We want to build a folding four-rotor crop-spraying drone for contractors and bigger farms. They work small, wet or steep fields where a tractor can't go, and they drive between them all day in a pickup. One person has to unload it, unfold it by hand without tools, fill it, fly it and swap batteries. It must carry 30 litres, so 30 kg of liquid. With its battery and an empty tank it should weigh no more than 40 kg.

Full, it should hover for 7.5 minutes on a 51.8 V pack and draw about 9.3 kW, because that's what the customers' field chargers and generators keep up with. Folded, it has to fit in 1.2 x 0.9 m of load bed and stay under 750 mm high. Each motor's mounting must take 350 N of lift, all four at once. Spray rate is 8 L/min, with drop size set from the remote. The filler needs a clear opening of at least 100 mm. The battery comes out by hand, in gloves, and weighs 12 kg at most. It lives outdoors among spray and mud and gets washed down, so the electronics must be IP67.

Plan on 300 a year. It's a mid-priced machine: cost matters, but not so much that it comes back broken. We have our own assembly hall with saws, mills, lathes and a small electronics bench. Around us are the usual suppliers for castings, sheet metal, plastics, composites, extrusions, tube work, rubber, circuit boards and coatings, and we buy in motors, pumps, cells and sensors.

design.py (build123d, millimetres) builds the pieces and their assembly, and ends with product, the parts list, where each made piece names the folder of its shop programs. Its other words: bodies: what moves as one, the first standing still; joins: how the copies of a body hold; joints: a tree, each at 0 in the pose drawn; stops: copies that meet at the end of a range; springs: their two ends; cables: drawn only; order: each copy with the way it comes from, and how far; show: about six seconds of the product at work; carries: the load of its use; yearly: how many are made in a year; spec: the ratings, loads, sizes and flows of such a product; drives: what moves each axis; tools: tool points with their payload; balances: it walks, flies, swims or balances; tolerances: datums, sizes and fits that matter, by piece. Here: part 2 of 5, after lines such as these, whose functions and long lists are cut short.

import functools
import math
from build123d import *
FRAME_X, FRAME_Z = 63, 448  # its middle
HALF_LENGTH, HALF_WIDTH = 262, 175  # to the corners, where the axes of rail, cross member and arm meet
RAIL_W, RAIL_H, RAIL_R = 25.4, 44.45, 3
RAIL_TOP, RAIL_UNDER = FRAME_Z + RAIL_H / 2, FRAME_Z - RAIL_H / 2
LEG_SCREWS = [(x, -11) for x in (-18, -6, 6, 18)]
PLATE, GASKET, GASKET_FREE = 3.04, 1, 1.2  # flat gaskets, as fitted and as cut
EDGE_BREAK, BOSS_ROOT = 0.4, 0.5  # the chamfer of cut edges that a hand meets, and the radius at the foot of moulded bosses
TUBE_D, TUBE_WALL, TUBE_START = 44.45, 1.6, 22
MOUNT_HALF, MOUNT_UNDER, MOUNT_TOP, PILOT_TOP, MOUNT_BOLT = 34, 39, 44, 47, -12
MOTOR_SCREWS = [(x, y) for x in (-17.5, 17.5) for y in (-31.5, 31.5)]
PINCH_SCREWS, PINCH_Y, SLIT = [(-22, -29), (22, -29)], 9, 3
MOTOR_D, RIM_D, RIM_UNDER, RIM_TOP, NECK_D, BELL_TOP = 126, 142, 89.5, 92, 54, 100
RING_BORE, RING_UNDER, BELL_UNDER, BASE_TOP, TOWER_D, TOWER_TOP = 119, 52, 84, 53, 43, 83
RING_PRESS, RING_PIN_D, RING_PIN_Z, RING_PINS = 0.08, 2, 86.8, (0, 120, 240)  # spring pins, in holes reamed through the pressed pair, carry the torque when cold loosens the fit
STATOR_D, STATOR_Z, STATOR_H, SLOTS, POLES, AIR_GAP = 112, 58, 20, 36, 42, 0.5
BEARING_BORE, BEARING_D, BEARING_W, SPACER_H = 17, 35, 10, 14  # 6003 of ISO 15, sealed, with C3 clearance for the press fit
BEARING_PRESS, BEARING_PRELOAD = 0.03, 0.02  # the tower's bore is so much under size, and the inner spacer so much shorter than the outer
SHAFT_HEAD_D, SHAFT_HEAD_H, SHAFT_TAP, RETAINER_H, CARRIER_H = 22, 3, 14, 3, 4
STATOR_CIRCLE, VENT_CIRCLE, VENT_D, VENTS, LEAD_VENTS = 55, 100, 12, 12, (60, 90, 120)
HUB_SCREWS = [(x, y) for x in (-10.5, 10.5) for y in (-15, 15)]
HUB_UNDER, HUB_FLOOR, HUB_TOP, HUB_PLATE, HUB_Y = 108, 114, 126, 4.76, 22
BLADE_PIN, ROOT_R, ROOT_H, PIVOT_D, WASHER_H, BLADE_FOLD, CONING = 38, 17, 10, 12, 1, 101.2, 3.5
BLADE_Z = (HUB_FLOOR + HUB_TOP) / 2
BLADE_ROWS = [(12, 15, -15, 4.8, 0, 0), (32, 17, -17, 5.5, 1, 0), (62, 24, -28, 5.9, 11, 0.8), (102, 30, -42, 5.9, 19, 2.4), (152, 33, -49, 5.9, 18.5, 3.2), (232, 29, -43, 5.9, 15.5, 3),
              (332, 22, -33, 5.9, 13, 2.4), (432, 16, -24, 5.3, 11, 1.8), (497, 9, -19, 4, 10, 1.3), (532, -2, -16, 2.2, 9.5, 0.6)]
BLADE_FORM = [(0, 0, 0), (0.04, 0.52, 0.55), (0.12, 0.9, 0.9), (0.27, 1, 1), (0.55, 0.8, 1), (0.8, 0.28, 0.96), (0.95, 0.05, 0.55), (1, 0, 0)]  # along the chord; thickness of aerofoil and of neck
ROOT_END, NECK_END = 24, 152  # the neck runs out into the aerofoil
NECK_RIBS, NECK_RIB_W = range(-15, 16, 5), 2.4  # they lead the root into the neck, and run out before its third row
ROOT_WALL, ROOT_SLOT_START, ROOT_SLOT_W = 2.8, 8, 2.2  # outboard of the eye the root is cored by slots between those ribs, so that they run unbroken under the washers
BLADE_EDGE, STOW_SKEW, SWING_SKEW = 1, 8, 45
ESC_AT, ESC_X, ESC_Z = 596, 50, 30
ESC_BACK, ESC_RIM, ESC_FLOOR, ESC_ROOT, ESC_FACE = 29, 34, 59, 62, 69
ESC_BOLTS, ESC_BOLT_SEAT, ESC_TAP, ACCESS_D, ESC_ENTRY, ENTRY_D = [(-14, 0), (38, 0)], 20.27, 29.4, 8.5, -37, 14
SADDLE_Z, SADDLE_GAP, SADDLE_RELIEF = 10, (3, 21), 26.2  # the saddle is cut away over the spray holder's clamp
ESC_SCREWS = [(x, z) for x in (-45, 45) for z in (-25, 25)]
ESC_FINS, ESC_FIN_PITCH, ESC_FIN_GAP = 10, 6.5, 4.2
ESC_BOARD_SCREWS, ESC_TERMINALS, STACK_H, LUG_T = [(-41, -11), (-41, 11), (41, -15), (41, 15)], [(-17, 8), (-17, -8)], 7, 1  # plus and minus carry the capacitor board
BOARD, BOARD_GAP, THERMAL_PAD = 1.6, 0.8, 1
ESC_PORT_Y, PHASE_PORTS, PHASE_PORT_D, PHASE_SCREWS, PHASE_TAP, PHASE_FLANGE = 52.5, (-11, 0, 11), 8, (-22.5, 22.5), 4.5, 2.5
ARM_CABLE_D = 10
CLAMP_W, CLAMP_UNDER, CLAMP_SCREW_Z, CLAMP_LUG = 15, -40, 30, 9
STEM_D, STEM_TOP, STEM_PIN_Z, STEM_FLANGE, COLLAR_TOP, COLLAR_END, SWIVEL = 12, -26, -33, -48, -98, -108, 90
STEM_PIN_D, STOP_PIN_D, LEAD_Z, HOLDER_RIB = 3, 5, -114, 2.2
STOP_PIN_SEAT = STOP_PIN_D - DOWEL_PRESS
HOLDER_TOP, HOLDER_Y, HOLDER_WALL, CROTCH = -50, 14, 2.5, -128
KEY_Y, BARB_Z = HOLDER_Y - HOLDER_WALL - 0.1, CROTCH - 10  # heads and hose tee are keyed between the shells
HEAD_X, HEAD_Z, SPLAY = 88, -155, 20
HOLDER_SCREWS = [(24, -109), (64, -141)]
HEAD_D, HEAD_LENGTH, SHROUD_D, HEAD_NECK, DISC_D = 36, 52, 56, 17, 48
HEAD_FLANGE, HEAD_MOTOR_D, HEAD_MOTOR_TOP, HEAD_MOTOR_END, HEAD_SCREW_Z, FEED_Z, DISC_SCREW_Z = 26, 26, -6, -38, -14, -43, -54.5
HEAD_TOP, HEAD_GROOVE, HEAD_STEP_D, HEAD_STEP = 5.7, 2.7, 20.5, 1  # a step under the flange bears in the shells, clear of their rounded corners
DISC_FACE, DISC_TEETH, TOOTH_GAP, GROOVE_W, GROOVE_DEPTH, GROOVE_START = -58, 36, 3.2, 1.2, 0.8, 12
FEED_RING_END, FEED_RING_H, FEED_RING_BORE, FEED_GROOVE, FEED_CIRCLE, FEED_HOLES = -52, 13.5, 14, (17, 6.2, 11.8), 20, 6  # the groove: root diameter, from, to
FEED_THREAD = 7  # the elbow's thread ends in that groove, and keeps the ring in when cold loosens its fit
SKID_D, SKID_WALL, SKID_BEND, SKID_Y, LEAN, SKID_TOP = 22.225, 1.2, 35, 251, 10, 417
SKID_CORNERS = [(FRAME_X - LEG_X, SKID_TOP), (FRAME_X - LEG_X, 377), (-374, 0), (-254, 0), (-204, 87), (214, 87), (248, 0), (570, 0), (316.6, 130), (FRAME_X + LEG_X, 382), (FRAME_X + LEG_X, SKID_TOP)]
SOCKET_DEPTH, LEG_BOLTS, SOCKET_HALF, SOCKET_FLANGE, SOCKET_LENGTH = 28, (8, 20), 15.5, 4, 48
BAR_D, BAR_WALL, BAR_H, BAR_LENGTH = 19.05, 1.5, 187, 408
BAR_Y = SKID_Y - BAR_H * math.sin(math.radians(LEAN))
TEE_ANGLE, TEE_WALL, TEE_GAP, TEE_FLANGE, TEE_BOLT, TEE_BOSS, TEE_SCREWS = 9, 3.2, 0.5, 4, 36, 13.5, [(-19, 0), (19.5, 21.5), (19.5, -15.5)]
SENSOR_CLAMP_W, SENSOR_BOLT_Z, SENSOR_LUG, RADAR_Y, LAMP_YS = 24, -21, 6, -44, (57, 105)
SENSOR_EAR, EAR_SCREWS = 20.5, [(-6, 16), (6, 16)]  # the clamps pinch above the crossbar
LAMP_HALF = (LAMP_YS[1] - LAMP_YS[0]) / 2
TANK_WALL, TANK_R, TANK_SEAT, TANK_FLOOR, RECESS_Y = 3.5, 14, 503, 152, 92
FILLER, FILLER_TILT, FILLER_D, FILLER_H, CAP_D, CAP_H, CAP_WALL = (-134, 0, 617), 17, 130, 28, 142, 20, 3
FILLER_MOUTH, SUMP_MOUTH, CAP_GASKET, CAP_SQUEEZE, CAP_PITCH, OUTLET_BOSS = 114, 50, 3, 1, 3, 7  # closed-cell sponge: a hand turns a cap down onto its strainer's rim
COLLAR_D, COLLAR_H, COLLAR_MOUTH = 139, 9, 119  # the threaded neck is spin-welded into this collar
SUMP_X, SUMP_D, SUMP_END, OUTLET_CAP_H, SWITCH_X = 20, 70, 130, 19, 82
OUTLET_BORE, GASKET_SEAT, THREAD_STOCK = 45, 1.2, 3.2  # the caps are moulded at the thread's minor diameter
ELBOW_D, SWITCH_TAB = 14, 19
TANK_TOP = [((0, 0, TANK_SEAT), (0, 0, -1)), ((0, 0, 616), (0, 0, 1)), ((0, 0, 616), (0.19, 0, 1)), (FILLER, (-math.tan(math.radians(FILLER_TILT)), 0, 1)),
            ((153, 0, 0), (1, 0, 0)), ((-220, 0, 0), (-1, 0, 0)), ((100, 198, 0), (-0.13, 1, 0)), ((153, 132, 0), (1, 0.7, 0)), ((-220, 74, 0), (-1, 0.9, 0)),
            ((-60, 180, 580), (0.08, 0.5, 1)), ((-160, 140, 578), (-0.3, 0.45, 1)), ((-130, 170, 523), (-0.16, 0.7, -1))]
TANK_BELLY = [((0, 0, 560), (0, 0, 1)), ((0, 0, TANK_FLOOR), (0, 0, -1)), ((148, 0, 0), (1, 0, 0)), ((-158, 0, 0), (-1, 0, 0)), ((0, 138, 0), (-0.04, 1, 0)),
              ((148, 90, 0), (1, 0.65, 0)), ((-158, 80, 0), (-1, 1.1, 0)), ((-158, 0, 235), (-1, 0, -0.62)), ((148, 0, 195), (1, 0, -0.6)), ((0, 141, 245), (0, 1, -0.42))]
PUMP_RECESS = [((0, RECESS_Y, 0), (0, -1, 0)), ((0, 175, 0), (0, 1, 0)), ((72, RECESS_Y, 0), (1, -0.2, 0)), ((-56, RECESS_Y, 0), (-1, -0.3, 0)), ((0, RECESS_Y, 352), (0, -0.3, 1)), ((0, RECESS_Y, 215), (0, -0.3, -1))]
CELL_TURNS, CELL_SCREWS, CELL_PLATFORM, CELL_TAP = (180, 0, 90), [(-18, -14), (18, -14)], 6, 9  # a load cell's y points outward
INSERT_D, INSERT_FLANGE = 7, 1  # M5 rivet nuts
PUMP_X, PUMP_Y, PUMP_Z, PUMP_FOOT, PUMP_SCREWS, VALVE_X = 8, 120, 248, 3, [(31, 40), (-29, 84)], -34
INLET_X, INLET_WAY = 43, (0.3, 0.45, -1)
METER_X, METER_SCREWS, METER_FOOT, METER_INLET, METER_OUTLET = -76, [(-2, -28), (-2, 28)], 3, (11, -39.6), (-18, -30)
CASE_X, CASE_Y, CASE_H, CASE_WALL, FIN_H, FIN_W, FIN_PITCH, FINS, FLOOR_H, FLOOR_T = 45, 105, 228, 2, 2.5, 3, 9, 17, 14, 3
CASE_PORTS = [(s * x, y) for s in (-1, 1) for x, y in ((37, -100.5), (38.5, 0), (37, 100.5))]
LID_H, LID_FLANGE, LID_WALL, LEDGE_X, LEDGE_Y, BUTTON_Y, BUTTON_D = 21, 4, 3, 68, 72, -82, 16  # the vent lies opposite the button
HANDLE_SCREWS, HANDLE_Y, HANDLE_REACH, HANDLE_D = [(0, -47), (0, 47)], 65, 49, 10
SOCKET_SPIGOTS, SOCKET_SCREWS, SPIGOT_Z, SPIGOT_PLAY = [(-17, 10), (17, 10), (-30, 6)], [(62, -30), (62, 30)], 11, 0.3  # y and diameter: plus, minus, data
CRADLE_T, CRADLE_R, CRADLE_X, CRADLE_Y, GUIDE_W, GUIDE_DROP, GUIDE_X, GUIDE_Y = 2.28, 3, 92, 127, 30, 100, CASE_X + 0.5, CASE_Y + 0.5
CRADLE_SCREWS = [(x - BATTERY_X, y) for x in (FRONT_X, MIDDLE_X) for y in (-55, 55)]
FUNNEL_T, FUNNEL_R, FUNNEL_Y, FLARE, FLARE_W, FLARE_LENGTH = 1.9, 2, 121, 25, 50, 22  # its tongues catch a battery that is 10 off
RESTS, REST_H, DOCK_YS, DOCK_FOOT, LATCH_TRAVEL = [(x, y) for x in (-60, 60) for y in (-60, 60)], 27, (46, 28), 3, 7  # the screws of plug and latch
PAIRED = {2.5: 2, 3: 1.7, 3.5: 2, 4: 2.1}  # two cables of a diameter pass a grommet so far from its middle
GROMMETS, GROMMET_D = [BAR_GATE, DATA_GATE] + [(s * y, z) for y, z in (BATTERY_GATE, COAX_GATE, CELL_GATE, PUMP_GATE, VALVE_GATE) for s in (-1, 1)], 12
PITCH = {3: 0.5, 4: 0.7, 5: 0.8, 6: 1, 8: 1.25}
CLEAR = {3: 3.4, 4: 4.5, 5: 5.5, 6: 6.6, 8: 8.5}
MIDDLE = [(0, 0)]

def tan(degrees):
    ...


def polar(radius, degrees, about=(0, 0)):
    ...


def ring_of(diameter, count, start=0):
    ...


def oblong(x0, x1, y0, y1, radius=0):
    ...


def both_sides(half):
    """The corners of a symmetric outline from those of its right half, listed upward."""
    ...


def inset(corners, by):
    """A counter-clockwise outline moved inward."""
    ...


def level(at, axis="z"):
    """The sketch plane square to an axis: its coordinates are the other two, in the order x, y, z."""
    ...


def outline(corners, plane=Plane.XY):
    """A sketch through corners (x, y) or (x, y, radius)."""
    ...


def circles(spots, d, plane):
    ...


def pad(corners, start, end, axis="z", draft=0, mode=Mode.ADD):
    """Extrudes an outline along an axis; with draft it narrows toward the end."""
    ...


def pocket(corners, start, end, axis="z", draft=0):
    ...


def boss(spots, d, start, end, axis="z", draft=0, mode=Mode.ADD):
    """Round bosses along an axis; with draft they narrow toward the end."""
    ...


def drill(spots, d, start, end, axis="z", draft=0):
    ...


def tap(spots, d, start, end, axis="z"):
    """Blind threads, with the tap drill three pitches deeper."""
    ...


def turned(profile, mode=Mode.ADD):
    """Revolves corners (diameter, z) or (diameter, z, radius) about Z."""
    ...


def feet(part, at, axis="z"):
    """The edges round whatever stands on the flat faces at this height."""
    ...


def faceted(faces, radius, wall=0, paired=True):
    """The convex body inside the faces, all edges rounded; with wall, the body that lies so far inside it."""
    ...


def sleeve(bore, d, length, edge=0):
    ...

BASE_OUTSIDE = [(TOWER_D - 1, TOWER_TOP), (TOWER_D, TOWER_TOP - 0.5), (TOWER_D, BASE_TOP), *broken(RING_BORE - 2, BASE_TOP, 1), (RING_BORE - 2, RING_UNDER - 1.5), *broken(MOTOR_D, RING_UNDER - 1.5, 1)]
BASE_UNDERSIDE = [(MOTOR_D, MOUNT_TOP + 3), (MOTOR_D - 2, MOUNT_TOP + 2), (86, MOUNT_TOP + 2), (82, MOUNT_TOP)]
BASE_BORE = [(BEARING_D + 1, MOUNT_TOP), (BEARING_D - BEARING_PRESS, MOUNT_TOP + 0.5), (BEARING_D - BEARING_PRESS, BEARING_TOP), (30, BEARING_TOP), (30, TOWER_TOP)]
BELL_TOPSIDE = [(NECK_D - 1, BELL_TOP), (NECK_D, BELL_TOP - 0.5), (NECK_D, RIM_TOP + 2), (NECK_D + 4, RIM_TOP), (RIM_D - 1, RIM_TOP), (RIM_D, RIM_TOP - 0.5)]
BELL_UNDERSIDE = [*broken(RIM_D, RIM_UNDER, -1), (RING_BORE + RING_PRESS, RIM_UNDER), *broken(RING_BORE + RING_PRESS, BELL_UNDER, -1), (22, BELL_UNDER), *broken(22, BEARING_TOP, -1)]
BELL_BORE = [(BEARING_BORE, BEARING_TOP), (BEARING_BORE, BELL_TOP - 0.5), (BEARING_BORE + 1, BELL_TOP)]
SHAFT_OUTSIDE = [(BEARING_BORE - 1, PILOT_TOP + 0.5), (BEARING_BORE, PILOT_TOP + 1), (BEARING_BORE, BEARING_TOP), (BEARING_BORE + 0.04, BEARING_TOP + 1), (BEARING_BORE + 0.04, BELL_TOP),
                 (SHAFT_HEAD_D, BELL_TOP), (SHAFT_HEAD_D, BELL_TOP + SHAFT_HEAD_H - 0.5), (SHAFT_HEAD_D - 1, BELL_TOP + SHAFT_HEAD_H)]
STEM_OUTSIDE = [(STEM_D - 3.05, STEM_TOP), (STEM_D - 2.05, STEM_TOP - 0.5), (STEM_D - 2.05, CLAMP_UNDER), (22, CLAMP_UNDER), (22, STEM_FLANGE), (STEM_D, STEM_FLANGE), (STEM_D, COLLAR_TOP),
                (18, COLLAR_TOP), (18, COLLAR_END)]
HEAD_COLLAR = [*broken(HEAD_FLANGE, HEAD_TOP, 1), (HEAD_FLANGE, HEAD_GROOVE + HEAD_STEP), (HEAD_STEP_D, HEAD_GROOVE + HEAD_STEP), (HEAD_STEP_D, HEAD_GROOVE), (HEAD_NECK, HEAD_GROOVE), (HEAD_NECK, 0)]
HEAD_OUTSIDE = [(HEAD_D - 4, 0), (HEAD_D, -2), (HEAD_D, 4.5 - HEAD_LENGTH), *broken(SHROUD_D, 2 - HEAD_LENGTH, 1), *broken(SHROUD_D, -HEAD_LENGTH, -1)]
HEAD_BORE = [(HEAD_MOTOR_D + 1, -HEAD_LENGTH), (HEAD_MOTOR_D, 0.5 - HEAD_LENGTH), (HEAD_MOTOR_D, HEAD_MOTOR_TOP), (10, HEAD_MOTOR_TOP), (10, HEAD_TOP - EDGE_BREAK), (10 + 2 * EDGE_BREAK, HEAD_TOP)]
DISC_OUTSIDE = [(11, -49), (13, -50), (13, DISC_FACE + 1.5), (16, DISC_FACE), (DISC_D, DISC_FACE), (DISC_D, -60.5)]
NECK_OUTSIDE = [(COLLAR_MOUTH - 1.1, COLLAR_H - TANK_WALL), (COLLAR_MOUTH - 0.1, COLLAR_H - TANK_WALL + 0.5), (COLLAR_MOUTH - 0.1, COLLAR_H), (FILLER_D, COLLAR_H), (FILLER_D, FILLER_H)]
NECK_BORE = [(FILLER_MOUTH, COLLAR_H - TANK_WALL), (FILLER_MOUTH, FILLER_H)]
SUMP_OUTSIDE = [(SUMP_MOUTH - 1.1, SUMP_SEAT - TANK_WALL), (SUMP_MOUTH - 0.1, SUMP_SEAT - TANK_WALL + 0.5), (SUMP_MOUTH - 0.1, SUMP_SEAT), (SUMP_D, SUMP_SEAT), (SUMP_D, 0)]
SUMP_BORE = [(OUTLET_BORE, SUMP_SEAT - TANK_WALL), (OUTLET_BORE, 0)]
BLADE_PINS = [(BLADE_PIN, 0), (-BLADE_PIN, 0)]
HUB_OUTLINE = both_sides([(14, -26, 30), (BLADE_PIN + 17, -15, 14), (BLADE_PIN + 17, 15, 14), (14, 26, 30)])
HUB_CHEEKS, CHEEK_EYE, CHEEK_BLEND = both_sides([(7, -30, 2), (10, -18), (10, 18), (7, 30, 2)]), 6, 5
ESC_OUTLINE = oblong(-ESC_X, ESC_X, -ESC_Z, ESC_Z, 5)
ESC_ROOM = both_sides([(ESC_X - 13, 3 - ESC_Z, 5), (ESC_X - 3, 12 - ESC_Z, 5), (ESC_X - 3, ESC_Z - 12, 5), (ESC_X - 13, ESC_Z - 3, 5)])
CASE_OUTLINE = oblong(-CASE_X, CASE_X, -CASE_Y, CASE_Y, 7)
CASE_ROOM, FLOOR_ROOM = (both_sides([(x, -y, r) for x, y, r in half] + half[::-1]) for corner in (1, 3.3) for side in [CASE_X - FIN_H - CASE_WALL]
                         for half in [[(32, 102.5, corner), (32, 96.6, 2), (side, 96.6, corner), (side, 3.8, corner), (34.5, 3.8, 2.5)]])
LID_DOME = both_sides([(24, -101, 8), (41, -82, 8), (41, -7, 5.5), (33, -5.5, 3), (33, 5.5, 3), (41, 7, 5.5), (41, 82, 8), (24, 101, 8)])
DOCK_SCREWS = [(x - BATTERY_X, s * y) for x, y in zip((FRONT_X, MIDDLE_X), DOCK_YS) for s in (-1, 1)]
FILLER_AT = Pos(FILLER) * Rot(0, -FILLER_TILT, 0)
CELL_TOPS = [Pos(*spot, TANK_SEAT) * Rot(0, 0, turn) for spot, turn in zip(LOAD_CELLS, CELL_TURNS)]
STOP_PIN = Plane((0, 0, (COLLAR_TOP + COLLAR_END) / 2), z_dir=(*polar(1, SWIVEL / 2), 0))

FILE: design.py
def make_motor_base():
    """Its step runs inside the flux ring; the vents cool and drain the motor and pass its leads."""
    with BuildPart() as part:
        turned(BASE_OUTSIDE + BASE_UNDERSIDE + BASE_BORE)
        drill(ring_of(VENT_CIRCLE, VENTS), VENT_D, MOUNT_TOP, BASE_TOP)
        drill(MOTOR_SCREWS, 5, MOUNT_TOP, BASE_TOP)
        drill(ring_of(STATOR_CIRCLE, 4), 4, MOUNT_TOP, BASE_TOP)
    return part.part


def make_lead_bush():
    with BuildPart() as part:
        turned([(4.2, -1.5), (VENT_D + 2, -1.5), (VENT_D + 2, 0), (VENT_D + 0.4, 0), (VENT_D + 0.4, 6.5), (VENT_D - 1, 7.5), (4.2, 7.5)])
    return part.part


def ring_pin_holes(z):
    for angle in RING_PINS:
        extrude(circles(MIDDLE, RING_PIN_D, Plane((*polar(MOTOR_D / 2, angle), z), z_dir=(*polar(1, angle), 0))), -10, mode=Mode.SUBTRACT)


def make_motor_bell():
    with BuildPart() as part:
        turned(BELL_TOPSIDE + BELL_UNDERSIDE + BELL_BORE)
        with BuildSketch(level(BELL_UNDER)):
            Circle(53)
            Circle(34, mode=Mode.SUBTRACT)
            with PolarLocations(44, 6):
                Rectangle(30, 10, mode=Mode.SUBTRACT)
            fillet(vertices(), 5.5)
        extrude(amount=RIM_TOP - BELL_UNDER, mode=Mode.SUBTRACT)  # cooling windows
        drill(HUB_SCREWS, 5, BELL_UNDER, BELL_TOP)
        ring_pin_holes(RING_PIN_Z)
    return part.part


def make_flux_ring():
    with BuildPart() as part:
        add(sleeve(RING_BORE, MOTOR_D, RIM_UNDER - RING_UNDER, 0.4))
        ring_pin_holes(RING_PIN_Z - RING_UNDER)
    return part.part


def make_motor_shaft():
    with BuildPart() as part:
        turned([(0, SHAFT_OUTSIDE[0][1]), *SHAFT_OUTSIDE, (0, SHAFT_OUTSIDE[-1][1])])
        tap(MIDDLE, 6, PILOT_TOP, PILOT_TOP + SHAFT_TAP)
    return part.part


def make_inner_spacer():
    return sleeve(BEARING_BORE + 0.5, 22, SPACER_H - BEARING_PRELOAD, 0.3)


def make_outer_spacer():
    return sleeve(30, BEARING_D - 0.2, SPACER_H, 0.3)


def make_retainer():
    """Under the shaft: it carries the rotor's lift into the bearings."""
    return sleeve(CLEAR[6], 22, RETAINER_H, 0.3)


def make_stator_core():
    with BuildPart() as part:
        with BuildSketch(level(STATOR_Z)):
            Circle(42)
            with PolarLocations(48, SLOTS):
                Rectangle(STATOR_D - 96.1, 3.6)
        extrude(amount=STATOR_H)
        boss(MIDDLE, 76, BASE_TOP + 1, STATOR_Z)
        boss(MIDDLE, 66, BASE_TOP, STATOR_Z)
        drill(MIDDLE, 70, BASE_TOP + CARRIER_H, STATOR_Z + STATOR_H)
        drill(MIDDLE, TOWER_D + 0.05, BASE_TOP, STATOR_Z)
        drill(ring_of(STATOR_CIRCLE, 4), CLEAR[4], BASE_TOP, STATOR_Z)
    return part.part


def make_stator_winding():
    with BuildPart() as part:
        with Locations((0, 0, STATOR_Z + STATOR_H / 2)), PolarLocations(48.5, SLOTS):
            Box(11, 7, STATOR_H + 6)
            Box(11, 3.6, STATOR_H, mode=Mode.SUBTRACT)
        turned(oblong(VENT_CIRCLE - 6, VENT_CIRCLE + 4, STATOR_Z - 4, STATOR_Z - 2))
    return part.part


def make_magnet_ring():
    # Single magnets, here joined at their backs
    bore = STATOR_D + 2 * AIR_GAP
    with BuildPart() as part:
        with BuildSketch(level(STATOR_Z - 0.5)):
            Circle(RING_BORE / 2 - 0.03)
            Circle(bore / 2, mode=Mode.SUBTRACT)
            with PolarLocations(bore / 2, POLES):
                Rectangle(4, 1.2, mode=Mode.SUBTRACT)
        extrude(amount=STATOR_H + 1)
    return part.part


# ---------------------------------------------------------------- Rotor

def make_hub():
    neck, block = circles(MIDDLE, NECK_D - 4, Plane.XY), outline(oblong(-17, 17, -HUB_Y, HUB_Y, 4))  # the folded blades stop on the block
    storeys = (neck, BELL_TOP, HUB_UNDER), (outline(HUB_OUTLINE), HUB_UNDER, HUB_FLOOR), (block, HUB_FLOOR, HUB_TOP)
    with BuildPart() as part:
        for section, under, top in storeys:
            with BuildSketch(level(under)):
                add(section)
                add(outline(HUB_CHEEKS))
                offset(amount=CHEEK_BLEND)
                offset(amount=-CHEEK_BLEND)
            extrude(amount=top - under)
        drill([(0, BLADE_Z)], CHEEK_EYE, -NECK_D, NECK_D, "y")
        drill(MIDDLE, SHAFT_HEAD_D + 0.1, BELL_TOP, BELL_TOP + SHAFT_HEAD_H + 0.5)
        drill(MIDDLE, 16, BELL_TOP, HUB_TOP)
        drill(HUB_SCREWS, CLEAR[5], BELL_TOP, HUB_TOP)
        drill(BLADE_PINS, CLEAR[8], HUB_UNDER, HUB_FLOOR)
    return part.part


def make_hub_plate():
    with BuildPart() as part:
        pad(HUB_OUTLINE, 0, HUB_PLATE)
        drill(HUB_SCREWS, CLEAR[5], 0, HUB_PLATE)
        drill(BLADE_PINS, CLEAR[8], 0, HUB_PLATE)
    return part.part


def make_blade_sleeve():
    """Shorter than root and washers, so that the bolt sets their friction."""
    return sleeve(8.2, PIVOT_D - 0.2, HUB_TOP - HUB_FLOOR - 0.3, 0.3)


def aerofoil(x, lead, trail, thickness, pitch, camber):
    out = max(x - BLADE_ROWS[1][0], 0)
    neck = max(1 - out / (NECK_END - BLADE_ROWS[1][0]), 0)
    middle = [(y := lead + (trail - lead) * along, out * tan(CONING) + y * tan(pitch) + 4 * camber * along * (1 - along), foil + (oval - foil) * neck) for along, foil, oval in BLADE_FORM]
    paces = [along + math.acos(1 - 2 * along) / math.pi for along, *_ in BLADE_FORM]
    with BuildSketch(level(x, "x")) as sketch:
        with BuildLine():
            skins = [[(y, z + side * (BLADE_EDGE / 2 + (2 + side * (1 - neck)) / 4 * (thickness - BLADE_EDGE) * full)) for y, z, full in middle] for side in (1, -1)]
            top, under = (Edge.make_spline(skin, parameters=paces) for skin in skins)
            add([top, under])
            Line(top @ 0, under @ 0)
            Line(top @ 1, under @ 1)
        make_face()
    return sketch.sketch


@functools.cache
def make_ccw_blade():
    root = [(-ROOT_R, -ROOT_R, ROOT_R - 2), (ROOT_END, -ROOT_R, 3), (ROOT_END, ROOT_R, 3), (-ROOT_R, ROOT_R, ROOT_R - 2)]
    (bend, *_), (x, *_, pitch, camber) = BLADE_ROWS[1:3]
    with BuildPart() as part:
        for s in (-1, 1):
            pad(root, 0, s * ROOT_H / 2, draft=2)
        for y in NECK_RIBS:
            z = (x - bend) * tan(CONING) + y * tan(pitch) + camber
            pad([(0, -ROOT_H / 2), (bend, -ROOT_H / 2, 30), (x, z - 2), (x, z + 2), (ROOT_END - 1, ROOT_H / 2), (0, ROOT_H / 2)], y - NECK_RIB_W / 2, y + NECK_RIB_W / 2, "y")
        loft([aerofoil(*row) for row in BLADE_ROWS])
        with BuildSketch(level(-ROOT_H / 2), level(ROOT_H / 2 - 2.9)):
            add(outline(inset(root, ROOT_WALL)))
            Circle(PIVOT_D / 2 + ROOT_WALL, mode=Mode.SUBTRACT)
            with PolarLocations(15, 4, 112.5, 180):
                Rectangle(30, 2.4, mode=Mode.SUBTRACT)
            add(outline(oblong(ROOT_SLOT_START - NECK_RIB_W, ROOT_END, -ROOT_R, ROOT_R)), mode=Mode.SUBTRACT)
            with Locations(((ROOT_SLOT_START + ROOT_END - ROOT_WALL) / 2, 0)), GridLocations(0, NECK_RIBS.step, 1, len(NECK_RIBS) - 1):
                SlotOverall(ROOT_END - ROOT_WALL - ROOT_SLOT_START, ROOT_SLOT_W)
        extrude(amount=2.9, mode=Mode.SUBTRACT)  # cored between ribs
        drill(MIDDLE, PIVOT_D, -ROOT_H / 2, ROOT_H / 2)
    return part.part


def make_cw_blade():
    with BuildPart() as part:
        mirror(make_ccw_blade(), about=Plane.XZ)
    return part.part


# ---------------------------------------------------------------- Speed controller

def make_controller_case():
    with BuildPart() as part:
        pad(ESC_OUTLINE, ESC_RIM, ESC_FACE, "y")
        pocket(ESC_ROOM, ESC_RIM, ESC_FLOOR, "y")
        with BuildSketch(level(ESC_FACE, "y")):
            with GridLocations(ESC_FIN_PITCH, 0, ESC_FINS, 1):
                Rectangle(ESC_FIN_GAP, 2 * ESC_Z)
        extrude(amount=ESC_FACE - ESC_ROOT, mode=Mode.SUBTRACT)
        tap(ESC_SCREWS, 3, ESC_RIM, ESC_RIM + 7, "y")
        tap(ESC_BOARD_SCREWS, 3, ESC_FLOOR, ESC_FLOOR + 6.3, "y")
        drill([(ESC_PORT_Y, z) for z in PHASE_PORTS], PHASE_PORT_D, ESC_X, ESC_X - 4, "x")
        tap([(ESC_PORT_Y, z) for z in PHASE_SCREWS], 3, ESC_X, ESC_X - PHASE_TAP, "x")
        drill([(ESC_PORT_Y, 0)], 6, -ESC_X, 4 - ESC_X, "x")
    return part.part


def controller_base_profile():
    with BuildPart() as part:
        pad([(y, z, r) for z, y, r in both_sides([(SADDLE_Z, 18, 0), (SADDLE_Z, ESC_BACK, 2), (ESC_Z, ESC_BACK, 0), (ESC_Z, ESC_RIM - GASKET, 0)])], -ESC_X, ESC_X, "x")
        drill(MIDDLE, TUBE_D, -ESC_X, ESC_X, "x")
    return part.part


def make_controller_base():
    """Closes the case; its saddle lies on the tube and keeps it flat on the gasket."""
    with BuildPart() as part:
        add(controller_base_profile())
        pad(ESC_OUTLINE, 0, ESC_RIM, "y", mode=Mode.INTERSECT)
        pocket(oblong(*SADDLE_GAP, -ESC_Z, ESC_Z), 0, SADDLE_RELIEF, "y")
        tap(ESC_BOLTS, 4, 0, ESC_TAP, "y")
        drill(ESC_SCREWS, CLEAR[3], ESC_BACK, ESC_RIM, "y")
        drill([(ESC_ENTRY, 0)], ENTRY_D, 0, ESC_RIM, "y")
    return part.part


def make_cable_bush():
    # Seals the arm's cable in the base and keeps it off the tube's edge; the cable slides in it, so that the case can be held off and wired
    with BuildPart() as part:
        turned([(ARM_CABLE_D, 1.5), (ENTRY_D + 3, 1.5), (ENTRY_D + 3, 0), (ENTRY_D + 1, 0), (ENTRY_D + 1, -12.5), (ENTRY_D - 1, -13.5), (ARM_CABLE_D, -13.5)])
    return part.part


def make_terminal():
    # Its spigot is soldered into the board
    with BuildPart() as part:
        turned([(0, -1.4), (4.2, -1.4), (4.2, 0), (8.5, 0), (8.5, STACK_H), (4, STACK_H), (4, 0.5), (0, 0.5)])
    return part.part


def make_ring_lug():
    with BuildPart() as part:
        pad(oblong(-7, 4, -4, 4, 2), 0, LUG_T)
        boss([(0, 3.2)], 6, -5, -12, "x")
        drill(MIDDLE, 4.3, 0, LUG_T)
    return part.part


def make_motor_socket():
    """On the controller's end wall at z = 0, its poles along x."""
    poles = [(x, 0) for x in PHASE_PORTS]
    with BuildPart() as part:
        pad(oblong(-26, 26, -7, 7, 3), 0, PHASE_FLANGE)
        boss(poles, PHASE_PORT_D - 0.1, 0, -3.5)
        boss(poles, 8, PHASE_FLANGE, 14)
        boss(poles, 8.8, 11, 14, draft=10)  # latching beads
        drill([(x, 0) for x in PHASE_SCREWS], CLEAR[3], 0, PHASE_FLANGE)
    return part.part


def make_motor_plug():
    poles = [(x, 0) for x in PHASE_PORTS]
    with BuildPart() as part:
        boss(poles, 10.6, PHASE_FLANGE, 22)
        pad(oblong(PHASE_PORTS[0], PHASE_PORTS[-1], -2.5, 2.5), 15, 22)
        drill(poles, 8.1, PHASE_FLANGE, 11)
        drill(poles, 8.9, 11, 14.2)
    return part.part


def flat_gasket(outside, inside, holes, d, thickness=GASKET_FREE):
    with BuildPart() as part:
        pad(outside, 0, thickness)
        pocket(inside, 0, thickness)
        drill(holes, d, 0, thickness)
    return part.part


def make_controller_gasket():
    return flat_gasket(ESC_OUTLINE, inset(ESC_ROOM, 0.5), ESC_SCREWS, CLEAR[3])


def controller_sheet(thickness, hole=3.2):
    with BuildPart() as part:
        pad(inset(ESC_ROOM, 0.7), 0, thickness)
        drill(ESC_BOARD_SCREWS, hole, 0, thickness)
    return part.part


def make_controller_board():
    with BuildPart() as part:
        add(controller_sheet(BOARD))
        drill(ESC_TERMINALS, 4.3, 0, BOARD)
    return part.part


def make_capacitor_board():
    # The bridge's DC link, 1600 uF for 40 A of ripple
    with BuildPart() as part:
        add(make_controller_board())
        split(bisect_by=level(ESC_TERMINALS[0][0] - 8, "x"))
    return part.part


def make_arm_lamp():
    with BuildPart() as part:
        pad(oblong(ESC_PORT_Y - 15, ESC_PORT_Y + 10, -21, 21, 6), -ESC_X, -ESC_X - 11, "x")
        fillet(part.faces().sort_by(Axis.X)[0].edges(), 4)
        boss([(ESC_PORT_Y, 0)], 6, -ESC_X, 4 - ESC_X, "x")
    return part.part


# ---------------------------------------------------------------- Spray holders and heads

def make_holder_clamp():
    r = TUBE_D / 2 + 3.5
    with BuildPart() as part:
        with BuildSketch(Plane.YZ) as sketch:
            Circle(r)
            Polygon(*both_sides([(11, CLAMP_UNDER), (11, 0), (CLAMP_LUG, 0), (CLAMP_LUG, CLAMP_SCREW_Z + 5)]), align=None)
            fillet(sketch.vertices().filter_by(lambda v: abs(v.X) < 12 and CLAMP_UNDER < v.Y < CLAMP_SCREW_Z), 3)
            Circle(TUBE_D / 2 + 0.025, mode=Mode.SUBTRACT)
            Rectangle(SLIT, 40, align=(Align.CENTER, Align.MIN), mode=Mode.SUBTRACT)
        extrude(amount=CLAMP_W / 2, both=True)
        drill(MIDDLE, STEM_D - 2, CLAMP_UNDER, STEM_TOP + 0.5)
        drill([(0, STEM_PIN_Z)], STEM_PIN_D, -11, 11, "y")
        drill([(0, CLAMP_SCREW_Z)], CLEAR[4], 0, -CLAMP_LUG, "y")
        drill([(0, CLAMP_SCREW_Z)], 4, 0, CLAMP_LUG, "y")
    return part.part


def make_holder_stem():
    # The holder turns a quarter on it, so that its heads pass the legs when the arm is folded
    with BuildPart() as part:
        turned([(0, STEM_TOP), *STEM_OUTSIDE, (0, COLLAR_END)])
        drill([(0, STEM_PIN_Z)], STEM_PIN_D, -STEM_D, STEM_D, "y")
        extrude(circles(MIDDLE, STOP_PIN_SEAT, STOP_PIN), STEM_D, both=True, mode=Mode.SUBTRACT)
    return part.part


def head_seat(side):
    """Where a head hangs on the holder; its x points away from the stem."""
    return Rot(0, 0, 90 - 90 * side) * Pos(HEAD_X, 0, HEAD_Z) * Rot(0, -SPLAY, 0)


def holder_outline():
    inner, outer = polar(-17, SPLAY, (HEAD_X, HEAD_Z)), polar(17, SPLAY, (HEAD_X, HEAD_Z))
    return both_sides([(13, CROTCH, 14), (*polar(6, SPLAY + 90, inner), 3), (*inner, 3.2), (*outer, 3.2), (*polar(13, SPLAY + 90, outer), 12), (13, -91, 16), (13, HOLDER_TOP, 3.2)])


def holder_rooms():
    """The two hollows of a shell; the rib between them rests on the stem's collar."""
    floor, corner = HOLDER_Y - HOLDER_WALL, 0.6 * HOLDER_WALL
    with BuildPart() as rooms:
        pad([(x, z, max(r, corner)) for x, z, r in inset(holder_outline(), HOLDER_WALL)], 0, floor, "y", draft=1)
        pocket(oblong(-HEAD_X, HEAD_X, COLLAR_TOP, COLLAR_TOP + HOLDER_RIB), floor, 0, "y", draft=0.6)
        fillet(rooms.edges(Select.NEW).filter_by_position(Axis.Y, 1, floor - 1), corner)
        fillet(rooms.edges().group_by(Axis.Y)[-1], HOLDER_WALL / 2)
    return rooms.part


def make_holder_shell():
    """Two alike face each other: screws pass through one leg and bite in the other."""
    floor, through, biting = HOLDER_Y - HOLDER_WALL, HOLDER_SCREWS, [(-x, z) for x, z in HOLDER_SCREWS]
    with BuildPart() as part:
        edge = holder_outline()
        loft([outline(inset(edge, by), level(y, "y")) for by, y in ((0, 0), (0.2, HOLDER_Y - 2), (2, HOLDER_Y))], ruled=True)
        add(holder_rooms(), mode=Mode.SUBTRACT)
        boss(through, 11.5, floor, 0, "y", draft=1)
        boss(biting, 6.5, floor, 0, "y", draft=1)
        fillet(feet(part, floor, "y"), BOSS_ROOT)
        drill(through, 7, HOLDER_Y, HOLDER_WALL, "y", draft=1)
        drill(through, 3.2, 0, HOLDER_WALL, "y")
        drill(biting, 2.35, 0, floor - 3, "y", draft=0.6)
        drill(MIDDLE, STEM_D + 0.2, HOLDER_TOP, COLLAR_TOP - 1)
        drill(MIDDLE, 8, CROTCH - 1, CROTCH + 4)
        for side in (-1, 1):
            extrude(circles(MIDDLE, HEAD_NECK, Plane(head_seat(side))), 4, mode=Mode.SUBTRACT)
        drill([(0, LEAD_Z)], 6, floor - 1, HOLDER_Y, "y")  # the heads' lead enters next to the axis, so that it stays slack when the holder turns
    return part.part

def make_head_body():
    with BuildPart() as part:
        turned(HEAD_COLLAR + HEAD_OUTSIDE + HEAD_BORE)
        for s in (-1, 1):
            pocket(oblong(-9, 9, s * KEY_Y, s * HEAD_FLANGE), HEAD_GROOVE, HEAD_TOP)
        drill([(0, HEAD_SCREW_Z)], CLEAR[3], 0, HEAD_D, "y")
        drill([(0, FEED_Z)], 5, 0, -HEAD_D, "x")
    return part.part


def make_spray_disc():
    # Radial grooves spin the liquid up and lead it to the toothed rim
    with BuildPart() as part:
        turned([(4, DISC_OUTSIDE[0][1]), *DISC_OUTSIDE, (4, DISC_OUTSIDE[-1][1])])
        with BuildSketch(level(DISC_FACE)):
            with PolarLocations((GROOVE_START + DISC_D / 2) / 2, DISC_TEETH):
                SlotCenterToCenter(DISC_D / 2 - GROOVE_START, GROOVE_W)
        extrude(amount=-GROOVE_DEPTH, mode=Mode.SUBTRACT)
        drill(ring_of(DISC_D, DISC_TEETH), TOOTH_GAP, DISC_FACE, DISC_OUTSIDE[-1][1])
        drill([(0, DISC_SCREW_Z)], 3, 0, 7, "x")
    return part.part


def make_feed_ring():
    # Its groove takes the liquid from the elbow, and six holes drop it on the disc beside the hub
    d, (root, low, high) = HEAD_MOTOR_D + 0.08, FEED_GROOVE
    with BuildPart() as part:
        turned([(FEED_RING_BORE, 0), (d, 0), (d, low), (root, low), (root, high), (d, high), (d, FEED_RING_H - 0.5), (d - 1, FEED_RING_H), (FEED_RING_BORE, FEED_RING_H)])
        drill(ring_of(FEED_CIRCLE, FEED_HOLES), 2, 0, low)
    return part.part


def make_head_motor():
    with BuildPart() as part:
        boss(MIDDLE, HEAD_MOTOR_D - 0.1, HEAD_MOTOR_END, HEAD_MOTOR_TOP)
        drill(MIDDLE, 4.05, HEAD_MOTOR_END, HEAD_MOTOR_END + 18)
        drill([(0, HEAD_SCREW_Z)], 3, 7, HEAD_D, "y")
    return part.part


def make_head_motor_shaft():
    with BuildPart() as part:
        boss(MIDDLE, 3.98, DISC_OUTSIDE[-1][1], HEAD_MOTOR_END + 18)
        pocket(oblong(1.5, 3, -2, 2), DISC_OUTSIDE[-1][1], DISC_SCREW_Z + 4)
    return part.part


def make_feed_elbow():
    x = -HEAD_D / 2
    with BuildPart() as part:
        boss([(0, FEED_Z)], 5, x + FEED_THREAD, x, "x")
        boss([(0, FEED_Z)], 8, x, x - 16, "x")
        boss([(x - 11, 0)], 5, FEED_Z, FEED_Z + 20)
        drill([(0, FEED_Z)], 3, x + FEED_THREAD, x - 13, "x")
        drill([(x - 11, 0)], 2.8, FEED_Z, FEED_Z + 20)
    return part.part


def make_hose_tee():
    with BuildPart() as part:
        turned([(0, BARB_Z - 5), (12, BARB_Z - 5), (12, CROTCH), (8, CROTCH), (8, CROTCH + 3), (0, CROTCH + 3)])
        pad(both_sides([(KEY_Y, CROTCH + 2.8, HOLDER_WALL / 2), (KEY_Y, CROTCH + 5)]), -7, 7, "x")
        boss([(0, BARB_Z)], 5, -13, 13, "x")
        boss([(0, BARB_Z)], 6.5, 0, 15, "y")
        drill([(0, BARB_Z)], 3, -13, 13, "x")
        drill([(0, BARB_Z)], 4.5, -2, 15, "y")
    return part.part


def make_radio_rod():
    with BuildPart() as part:
        turned([(0, -103), (7, -103, 3), (7, -28), (14, -25), (14, -18), (0, -18)])
        drill(MIDDLE, TUBE_D, -10, 10, "x")
        boss(MIDDLE, 7.9, -23, -19)
    return part.part


# ---------------------------------------------------------------- Landing gear

def make_skid():
    with BuildPart() as part:
        with BuildLine() as path:
            FilletPolyline(*SKID_CORNERS, radius=SKID_BEND)
        with BuildSketch(Plane((*SKID_CORNERS[0], 0), z_dir=(0, -1, 0))):
            Circle(SKID_D / 2)
            Circle(SKID_D / 2 - SKID_WALL, mode=Mode.SUBTRACT)
        sweep(path=path.wire())
        for x, top in (SKID_CORNERS[0], SKID_CORNERS[-1]):
            drill([(top - down, 0) for down in LEG_BOLTS], CLEAR[4], x - SKID_D, x + SKID_D, "x")
    return part.part


def make_crossbar():
    with BuildPart() as part:
        boss(MIDDLE, BAR_D, -BAR_LENGTH / 2, BAR_LENGTH / 2, "x")
        drill(MIDDLE, BAR_D - 2 * BAR_WALL, -BAR_LENGTH / 2, BAR_LENGTH / 2, "x")
        drill([(s * (BAR_Y - TEE_BOLT), 0) for s in (-1, 1)], CLEAR[4], -BAR_D, BAR_D)
    return part.part


def in_leg_socket(down, out=0):
    """y (outward) and z from the rail's middle, of a place so far down the leg from its end."""
    end = polar(SKID_TOP, 90 + LEAN, (SKID_Y - HALF_WIDTH, SKID_D / 2 - FRAME_Z))
    return polar(out, LEAN, polar(-down, 90 + LEAN, end))


def leg_socket_profile():
    y, z = RAIL_W / 2, -RAIL_H / 2
    with BuildPart() as part:
        pad([(-y, z), (*in_leg_socket(SOCKET_DEPTH, -SOCKET_HALF), 2), (*in_leg_socket(SOCKET_DEPTH, SOCKET_HALF), 2), (*in_leg_socket(-2, SOCKET_HALF), 2), (y + SOCKET_FLANGE, z + 4, 2),
             (y + SOCKET_FLANGE, -5, 1.5), (y, -5), (y, z)], -SOCKET_LENGTH / 2, SOCKET_LENGTH / 2, "x")
    return part.part


def make_leg_socket():
    with BuildPart() as part:
        add(leg_socket_profile())
        for s in (-1, 1):
            pocket([(s * SOCKET_HALF, -70), (s * 40, -70), (s * 40, -25), (s * SOCKET_HALF, -25)], -20, 30, "y")
        mouth = Plane((0, *in_leg_socket(SOCKET_DEPTH)), z_dir=(0, *polar(1, 90 + LEAN)))
        extrude(circles(MIDDLE, 22.5, mouth), SOCKET_DEPTH, mode=Mode.SUBTRACT)
        drill([in_leg_socket(down) for down in LEG_BOLTS], CLEAR[4], -SOCKET_HALF, SOCKET_HALF, "x")
        drill(LEG_SCREWS, CLEAR[4], 0, 20, "y")
    return part.part


def tee_body(wall):
    """The leg along z and the crossbar toward x, with so much wall round them."""
    with BuildPart() as body:
        boss(MIDDLE, SKID_D + 2 * wall, -30, 30)
        extrude(circles(MIDDLE, BAR_D + 0.3 + 2 * wall, Plane((0, 0, 0), x_dir=(0, -1, 0), z_dir=(1, 0, tan(TEE_ANGLE)))), 55)
    return body.part


@functools.cache
def tee_shell():
    """The halves stand a little apart, so that they squeeze the leg."""
    bolt, mouth = polar(TEE_BOLT, TEE_ANGLE), polar(48, TEE_ANGLE)
    edge = [(-25, -6, 3), (-15, -28, 3), (16, -28, 3), (*polar(-14, 90 + TEE_ANGLE, mouth), 2), (*polar(14, 90 + TEE_ANGLE, mouth), 2), (20, 28, 3), (-15, 28, 3), (-25, 6, 3)]
    with BuildPart() as part:
        pad(oblong(-30, 60, -30, 30), 0, TEE_FLANGE, "y")
        add(tee_body(TEE_WALL))
        boss([bolt], 10, TEE_BOSS, TEE_FLANGE, "y", draft=-2)
        pad(edge, TEE_GAP, 16, "y", draft=1.5, mode=Mode.INTERSECT)
        add(tee_body(0), mode=Mode.SUBTRACT)
        drill([bolt], CLEAR[4], 0, 16, "y")
    return part.part


def make_tee_half():
    with BuildPart() as part:
        add(tee_shell())
        drill(TEE_SCREWS, CLEAR[4], 0, TEE_FLANGE, "y")
    return part.part


def make_tee_counterhalf():
    with BuildPart() as part:
        mirror(tee_shell(), about=Plane.XZ)
        boss(TEE_SCREWS, 8.6, -TEE_FLANGE, -9.5, "y", draft=1)
        drill(TEE_SCREWS, 3.4, 0, -9.5, "y", draft=0.6)
    return part.part


def sensor_clamp_profile():
    """As extruded, a bridge closes the slit."""
    with BuildPart() as part:
        with BuildSketch(Plane.XZ) as sketch:
            Circle(BAR_D / 2 + 3.5)
            add(outline(oblong(-SENSOR_LUG, SENSOR_LUG, SENSOR_BOLT_Z - 6, SENSOR_EAR)))
            fillet(sketch.vertices().filter_by(lambda v: abs(v.Y) > 1), 1.5)
            Circle(BAR_D / 2 + 0.025, mode=Mode.SUBTRACT)
            Rectangle(SLIT, SENSOR_EAR - 3, align=(Align.CENTER, Align.MIN), mode=Mode.SUBTRACT)
        extrude(amount=SENSOR_CLAMP_W / 2, both=True)
    return part.part


def make_sensor_clamp():
    with BuildPart() as part:
        add(sensor_clamp_profile())
        Box(SLIT, SENSOR_CLAMP_W, SENSOR_EAR, align=(Align.CENTER, Align.CENTER, Align.MIN), mode=Mode.SUBTRACT)
        drill([(0, SENSOR_BOLT_Z)], CLEAR[5], -SENSOR_LUG, SENSOR_LUG, "x")
        drill(EAR_SCREWS, CLEAR[3], 0, SENSOR_LUG, "x")
        drill(EAR_SCREWS, 3, 0, -SENSOR_LUG, "x")
    return part.part


def make_radar():
    """About its clamp on the crossbar."""
    centre = [(20, -57)]
    with BuildPart() as part:
        boss(centre, 70, -4, 72, "y")
        fillet(part.edges().filter_by(GeomType.CIRCLE).sort_by(Axis.Y)[-1], 6)
        boss(centre, 78, -18, -2, "y")
        boss(centre, 30, -22, -18, "y")
        screws = [polar(31, angle, centre[0]) for angle in range(45, 360, 90)]
        drill(screws, 7, -18, -15.5, "y")
        boss(screws, 5.5, -17.5, -15.5, "y")
        pad(oblong(SENSOR_LUG, SENSOR_LUG + 12, -40, -14, 1), -12, 12, "y")
        pocket(oblong(-40, SENSOR_LUG, -30, 0), -25, 15, "y")
        drill([(0, SENSOR_BOLT_Z)], 5, SENSOR_LUG, SENSOR_LUG + 11, "x")
    return part.part


def make_headlight():
    """About the middle between its two clamps."""
    with BuildPart() as part:
        pad(oblong(-32, 54, -60, -35, 8), -4, 20, "x")
        boss([(-11, -47), (33, -47)], 32, 4, 28, "x")
        drill([(-11, -47), (33, -47)], 26, 25, 28, "x")
        for y in range(-24, 41, 8):
            pad(oblong(y - 1, y + 1, -58, -30), -8, 4, "x")  # cooling fins
        for y in (-LAMP_HALF, LAMP_HALF):
            pad(oblong(y - 8, y + 8, -40, -14, 3), SENSOR_LUG, SENSOR_LUG + 10, "x")
            drill([(y, SENSOR_BOLT_Z)], 5, SENSOR_LUG, SENSOR_LUG + 10, "x")
    return part.part


# ---------------------------------------------------------------- Tank

@functools.cache
def tank_body(wall=0):
    """The closed moulding; with wall, the room in it."""
    with BuildPart() as body:
        add(faceted(TANK_TOP, TANK_R, wall))
        extrude(circles(MIDDLE, COLLAR_D - 2 * wall, Plane(FILLER_AT).offset(COLLAR_H - wall)), -COLLAR_H - 30)
        fillet(body.edges(Select.NEW), 2 + wall)
        fillet(body.faces().sort_by(Axis.Z)[-1].edges(), 6 - wall)
        add(faceted(TANK_BELLY, 2 * TANK_R, wall))
        fillet(body.edges(Select.NEW), 3 + wall)
        recess = faceted(PUMP_RECESS, TANK_R, -wall, paired=False)
        add([recess, recess.mirror(Plane.XZ)], mode=Mode.SUBTRACT)
        fillet(body.edges(Select.NEW), 9 - wall)
    return body.part


def tank_inserts():
    """Place and outward direction of each rivet nut."""
    return ([(tuple(round(v, 3) for v in (top * Pos(spot)).position), (0, 0, -1)) for top in CELL_TOPS for spot in CELL_SCREWS] + [((METER_X + x, y, TANK_FLOOR), (0, 0, -1)) for x, y in METER_SCREWS]
            + [((PUMP_X + x, s * RECESS_Y, PUMP_Z + z), (0, s, 0)) for s in (-1, 1) for x, z in PUMP_SCREWS] + [((SWITCH_X, -SWITCH_TAB, TANK_FLOOR), (0, 0, -1))])


def make_tank():
    with BuildPart() as part:
        add(tank_body())
        add(tank_body(TANK_WALL), mode=Mode.SUBTRACT)
        extrude(circles(MIDDLE, COLLAR_MOUTH, Plane(FILLER_AT).offset(COLLAR_H)), -TANK_WALL - 1, mode=Mode.SUBTRACT)
        drill([(SUMP_X, 0)], SUMP_MOUTH, TANK_FLOOR, TANK_FLOOR + TANK_WALL + 1)
        for spot, out in tank_inserts():
            extrude(circles(MIDDLE, INSERT_D, Plane(spot, z_dir=out)), -TANK_WALL - 1, mode=Mode.SUBTRACT)
    return part.part


def make_filler_neck():
    with BuildPart() as part:
        turned(NECK_OUTSIDE + NECK_BORE[::-1])
    return part.part


def make_outlet_neck():
    with BuildPart() as part:
        turned(SUMP_OUTSIDE + SUMP_BORE[::-1])
    return part.part


def screw_cap(thread_d, d, height, ribs):
    """As moulded. The floor's inner face lies at z = 0, the skirt below it."""
    with BuildPart() as part:
        skirt = thread_d + 2 * CAP_WALL
        turned([(0, CAP_WALL), (skirt, CAP_WALL, 1), (skirt + 0.8, CAP_WALL - height), (thread_d - THREAD_STOCK + 0.35, CAP_WALL - height), (thread_d - THREAD_STOCK, 0), (0, 0)])
        boss(ring_of(d - 4.4, ribs), 4.4, CAP_WALL - height, CAP_WALL - 1.5, draft=2)
    return part.part


def filler_cap_moulding():
    with BuildPart() as part:
        add(screw_cap(FILLER_D, CAP_D, CAP_H, 24))
        drill(MIDDLE, 8, 0, CAP_WALL)
    return part.part


def make_filler_cap():
    with BuildPart() as part:
        add(filler_cap_moulding())
        drill(MIDDLE, FILLER_D, CAP_WALL - CAP_H, -GASKET_SEAT)
    return part.part


def outlet_cap_moulding():
    with BuildPart() as part:
        add(screw_cap(SUMP_D, SUMP_D + 12, OUTLET_CAP_H, 12))
        boss(MIDDLE, 21, CAP_WALL, OUTLET_BOSS, draft=2)
        drill(MIDDLE, ELBOW_D + 0.5, OUTLET_BOSS, 0, draft=1)
    return part.part


def make_outlet_cap():
    with BuildPart() as part:
        add(outlet_cap_moulding())
        drill(MIDDLE, SUMP_D, CAP_WALL - OUTLET_CAP_H, -GASKET_SEAT)
    return part.part


def make_filler_gasket():
    return sleeve(FILLER_MOUTH + 5, FILLER_D - THREAD_STOCK - 0.3, CAP_GASKET)


def make_outlet_gasket():
    return sleeve(OUTLET_BORE + 5, SUMP_D - THREAD_STOCK - 0.3, CAP_GASKET)


def strainer(mouth, depth):
    """A mesh basket whose rim lies on the neck, inside the gasket."""
    with BuildPart() as part:
        turned([(0, -depth), (mouth - 12, -depth), (mouth - 0.6, -4), (mouth - 0.6, 0), (mouth + 4, 0), (mouth + 4, CAP_GASKET - CAP_SQUEEZE), (mouth - 3, CAP_GASKET - CAP_SQUEEZE), (mouth - 3, -4), (mouth - 14, 1 - depth), (0, 1 - depth)])
        drill(MIDDLE + ring_of(mouth / 2 - 2, 6), mouth / 6, -depth, 1 - depth)  # the mesh is left out
    return part.part


def grommet(hole, bore, wall, lip=2):
    with BuildPart() as part:
        turned([(bore, 2), (hole + 2 * lip, 2, 1), (hole + 2 * lip, 0), (hole, 0), (hole, -wall), (hole + 1.5, -wall), (hole - 1, -wall - 2), (bore, -wall - 2)])
    return part.part


def gate_grommet(d, cables=2):
    """Seals one cable, or two side by side, in the nose plate."""
    with BuildPart() as part:
        add(grommet(GROMMET_D, 0, PLATE))
        drill([(s * PAIRED[d], 0) for s in (-1, 1)] if cables == 2 else MIDDLE, d, 2, -PLATE - 2)
    return part.part


def make_outlet_elbow():
    with BuildPart() as part:
        turned([(0, 17), (19, 17, 3), (19, 0), (ELBOW_D, 0), (ELBOW_D, -16), (0, -16)])
        boss([(0, 9)], 12, 0, -32, "y")
        drill(MIDDLE, 9.5, -16, 14)
        drill([(0, 9)], 9, 0, -32, "y")
    return part.part


def make_empty_switch():
    # Senses through the tank's floor
    with BuildPart() as part:
        turned([(0, 0), (22, 0), (22, 8, 2), (0, 8)])
        pad(oblong(-7, 7, 0, SWITCH_TAB + 7, 4), INSERT_FLANGE, INSERT_FLANGE + METER_FOOT)
        drill([(0, SWITCH_TAB)], CLEAR[5], 0, 8)
    return part.part


def make_flow_meter():
    """Hangs from its foot at z = 0."""
    with BuildPart() as part:
        pad(oblong(-36, 26, -20, 20, 6), -METER_FOOT, -47)
        fillet(part.faces().sort_by(Axis.Z)[0].edges(), 5)
        pad(oblong(-12, 12, -35, 35, 5), 0, -METER_FOOT)
        boss([METER_INLET], 12, 10, 42, "y")
        boss([METER_OUTLET], 10, -34, 34, "y")
        drill([METER_INLET], 9, -5, 42, "y")
        drill([(0, METER_INLET[1])], 8, METER_OUTLET[0] - 4, METER_INLET[0], "x")
        drill([(METER_OUTLET[0], 0)], 7, METER_INLET[1], METER_OUTLET[1])
        drill([METER_OUTLET], 7.5, -34, 34, "y")
        drill(METER_SCREWS, CLEAR[5], 0, -METER_FOOT)
    return part.part


def pump(side):
    """About the impeller's axis at the height of the ports; its foot faces the tank."""
    foot = -side * (PUMP_Y - RECESS_Y - INSERT_FLANGE)
    with BuildPart() as part:
        turned([(0, 89), (40, 89, 3), (40, 24), (52, 20), (52, -21, 4), (20, -21), (20, -10), (8.1, -10), (8.1, 60), (0, 60)])
        boss(MIDDLE, 24, -46, -20, "x")
        boss(MIDDLE, 24, 20, 52, "x")
        boss(MIDDLE, 38, 34, 52, "x")
        boss([(VALVE_X, 0)], 20, 0, 18)
        extrude(circles(MIDDLE, 10, Plane((INLET_X, 0, 0), z_dir=(INLET_WAY[0], side * INLET_WAY[1], INLET_WAY[2]))), 30)
        boss([(VALVE_X, 0)], 6.5, 0, side * 22, "y")
        pad(oblong(-37, 39, 30, 92, 6), foot, foot + side * PUMP_FOOT, "y")
        pad(oblong(-10, 10, 32, 84), foot, -side * 14, "y")
        drill([(VALVE_X, 0)], 12, 8, 18)
        drill(PUMP_SCREWS, CLEAR[5], foot, foot + side * PUMP_FOOT, "y")
    return part.part


def make_pump_rotor():
    with BuildPart() as part:
        turned([(0, 60), (8, 60), (8, -11), (19, -11), (19, -19), (0, -19)])
    return part.part


def make_valve():
    with BuildPart() as part:
        turned([(0, 56), (12, 56), (12, 48), (22, 48, 2), (22, 8), (16, 6), (16, 0), (12, 0), (12, -8), (0, -8)])
    return part.part


def make_load_cell():
    # Its foot is screwed to the frame and its platform, at z = 0, to the tank, so that no screw bridges the gauge; the tank lies on the whole platform
    foot = RAIL_TOP - TANK_SEAT
    with BuildPart() as part:
        turned([(0, foot), (25, foot), (25, foot + 14, 2), (13, foot + 16), (13, -CELL_PLATFORM - 2), (19, -CELL_PLATFORM), (0, -CELL_PLATFORM)])
        pad(both_sides([(25, -28, 4), (25, -6, 6), (13, 12, 6)]), -CELL_PLATFORM, 0)
        drill(CELL_SCREWS, CLEAR[5], -CELL_PLATFORM, 0)
        drill(CELL_SCREWS, 11.5, -INSERT_FLANGE, 0)
        drill(MIDDLE, 5, foot, foot + CELL_TAP)
    return part.part


def make_rivet_nut():
    # Setting swells it behind the wall; it is drawn unset
    with BuildPart() as part:
        turned([(5, INSERT_FLANGE), (11, INSERT_FLANGE), (11, 0), (INSERT_D, 0), (INSERT_D, -14), (0, -14), (0, -13), (5, -13)])
    return part.part


# ---------------------------------------------------------------- Battery

def make_battery_case():
    with BuildPart() as part:
        pad(CASE_OUTLINE, 0, CASE_H)
        pocket(CASE_ROOM, 0, CASE_H)
        with BuildSketch():
            with GridLocations(2 * CASE_X, FIN_PITCH, 2, FINS + 1):
                RectangleRounded(2 * FIN_H, FIN_PITCH - FIN_W, 1)
        extrude(amount=CASE_H, mode=Mode.SUBTRACT)
        drill(CASE_PORTS, 4 - PITCH[4], 0, CASE_H)
        drill(CASE_PORTS, 4, 0, 10)
        drill(CASE_PORTS, 4, CASE_H - 10, CASE_H)
    return part.part


def make_battery_floor():
    with BuildPart() as part:
        pad(CASE_OUTLINE, 0, FLOOR_H)
        pocket(FLOOR_ROOM, FLOOR_T, FLOOR_H)
        drill(CASE_PORTS, CLEAR[4], 0, FLOOR_H)
    return part.part


def make_battery_gasket():
    return flat_gasket(CASE_OUTLINE, inset(CASE_ROOM, 0.3), CASE_PORTS, CLEAR[4])


def lid_dome(wall=0):
    """The raised part of the battery's lid; with wall, the body that lies so far inside it."""
    with BuildPart() as body:
        pad(inset(LID_DOME, wall), 0, LID_H - wall, draft=2)
        fillet(body.faces().sort_by(Axis.Z)[-1].edges(), 1.5 * LID_WALL - wall)
    return body.part


def make_battery_lid():
    # Its two ledges carry the pack on the frame's rests, and the latch holds the rear one down
    with BuildPart() as part:
        add(lid_dome())
        pad(both_sides([(CASE_X, -CASE_Y, 7), (CASE_X, -88, 6), (LEDGE_X, -LEDGE_Y, 6), (LEDGE_X, LEDGE_Y, 6), (CASE_X, 88, 6), (CASE_X, CASE_Y, 7)]), 0, LID_FLANGE, draft=2)
        fillet(feet(part, LID_FLANGE), LID_WALL / 2)
        add(lid_dome(LID_WALL), mode=Mode.SUBTRACT)
        drill(CASE_PORTS + HANDLE_SCREWS + SOCKET_SCREWS, CLEAR[4], 0, LID_H)
        drill([(0, BUTTON_Y), (0, -BUTTON_Y)], BUTTON_D + 0.2, 0, LID_H)
        for y, d in SOCKET_SPIGOTS:
            drill([(y, SPIGOT_Z)], d + SPIGOT_PLAY, 36, CASE_X, "x")
    return part.part


def flared_tongues(face, thickness, radius, under, axis):
    """Two tongues, bent up out of a window and on past upright: they lead the battery to this face."""
    root, half = face + radius + thickness, tan(45 + FLARE / 2)
    outer, inner = (root - (radius + thickness) * half, under), (root - radius * half, under + thickness)
    corners = [(root + 2, under), (*outer, radius + thickness), polar((radius + thickness) * half + FLARE_LENGTH, 90 - FLARE, outer), polar(radius * half + FLARE_LENGTH, 90 - FLARE, inner),
               (*inner, radius), (root + 2, under + thickness)]
    for s in (-1, 1):
        pad([(s * corner[0], *corner[1:]) for corner in corners], -FLARE_W / 2, FLARE_W / 2, axis)


def make_battery_funnel():
    # Lies on the cross members, round the flanges of their rivet nuts
    x, y = (face + FUNNEL_R + FUNNEL_T + 2 for face in (GUIDE_X, GUIDE_Y))
    with BuildPart() as part:
        pad(oblong(-CRADLE_X, CRADLE_X, -FUNNEL_Y, FUNNEL_Y, 40), 0, FUNNEL_T)
        pocket(oblong(-x, x, -y, y, 3), 0, FUNNEL_T)
        for face, axis in ((GUIDE_X, "y"), (GUIDE_Y, "x")):
            flared_tongues(face, FUNNEL_T, FUNNEL_R, 0, axis)
        drill(DOCK_SCREWS, 11.3, 0, FUNNEL_T)
        drill(RESTS, CLEAR[4], 0, FUNNEL_T)
    return part.part


def make_cradle():
    """A frame under the cross members; two tongues are bent down out of its window and guide the battery."""
    window, root, half = GUIDE_X + CRADLE_T + CRADLE_R + 2, GUIDE_Y + CRADLE_T + CRADLE_R, GUIDE_W / 2
    with BuildPart() as part:
        pad(oblong(-CRADLE_X, CRADLE_X, -CRADLE_Y, CRADLE_Y, 22), 0, -CRADLE_T)
        pocket(oblong(-window, window, -root - 2, root + 2, 3), 0, -CRADLE_T)
        for s in (-1, 1):
            pad([(s * (root + 2), 0), (s * GUIDE_Y, 0, CRADLE_R + CRADLE_T), (s * GUIDE_Y, -GUIDE_DROP), (s * (GUIDE_Y + CRADLE_T), -GUIDE_DROP),
                 (s * (GUIDE_Y + CRADLE_T), -CRADLE_T, CRADLE_R), (s * (root + 2), -CRADLE_T)], -half, half, "x")
        flared_tongues(GUIDE_X, CRADLE_T, CRADLE_R, -CRADLE_T, "y")
        drill(CRADLE_SCREWS, CLEAR[4], 0, -CRADLE_T)
    return part.part
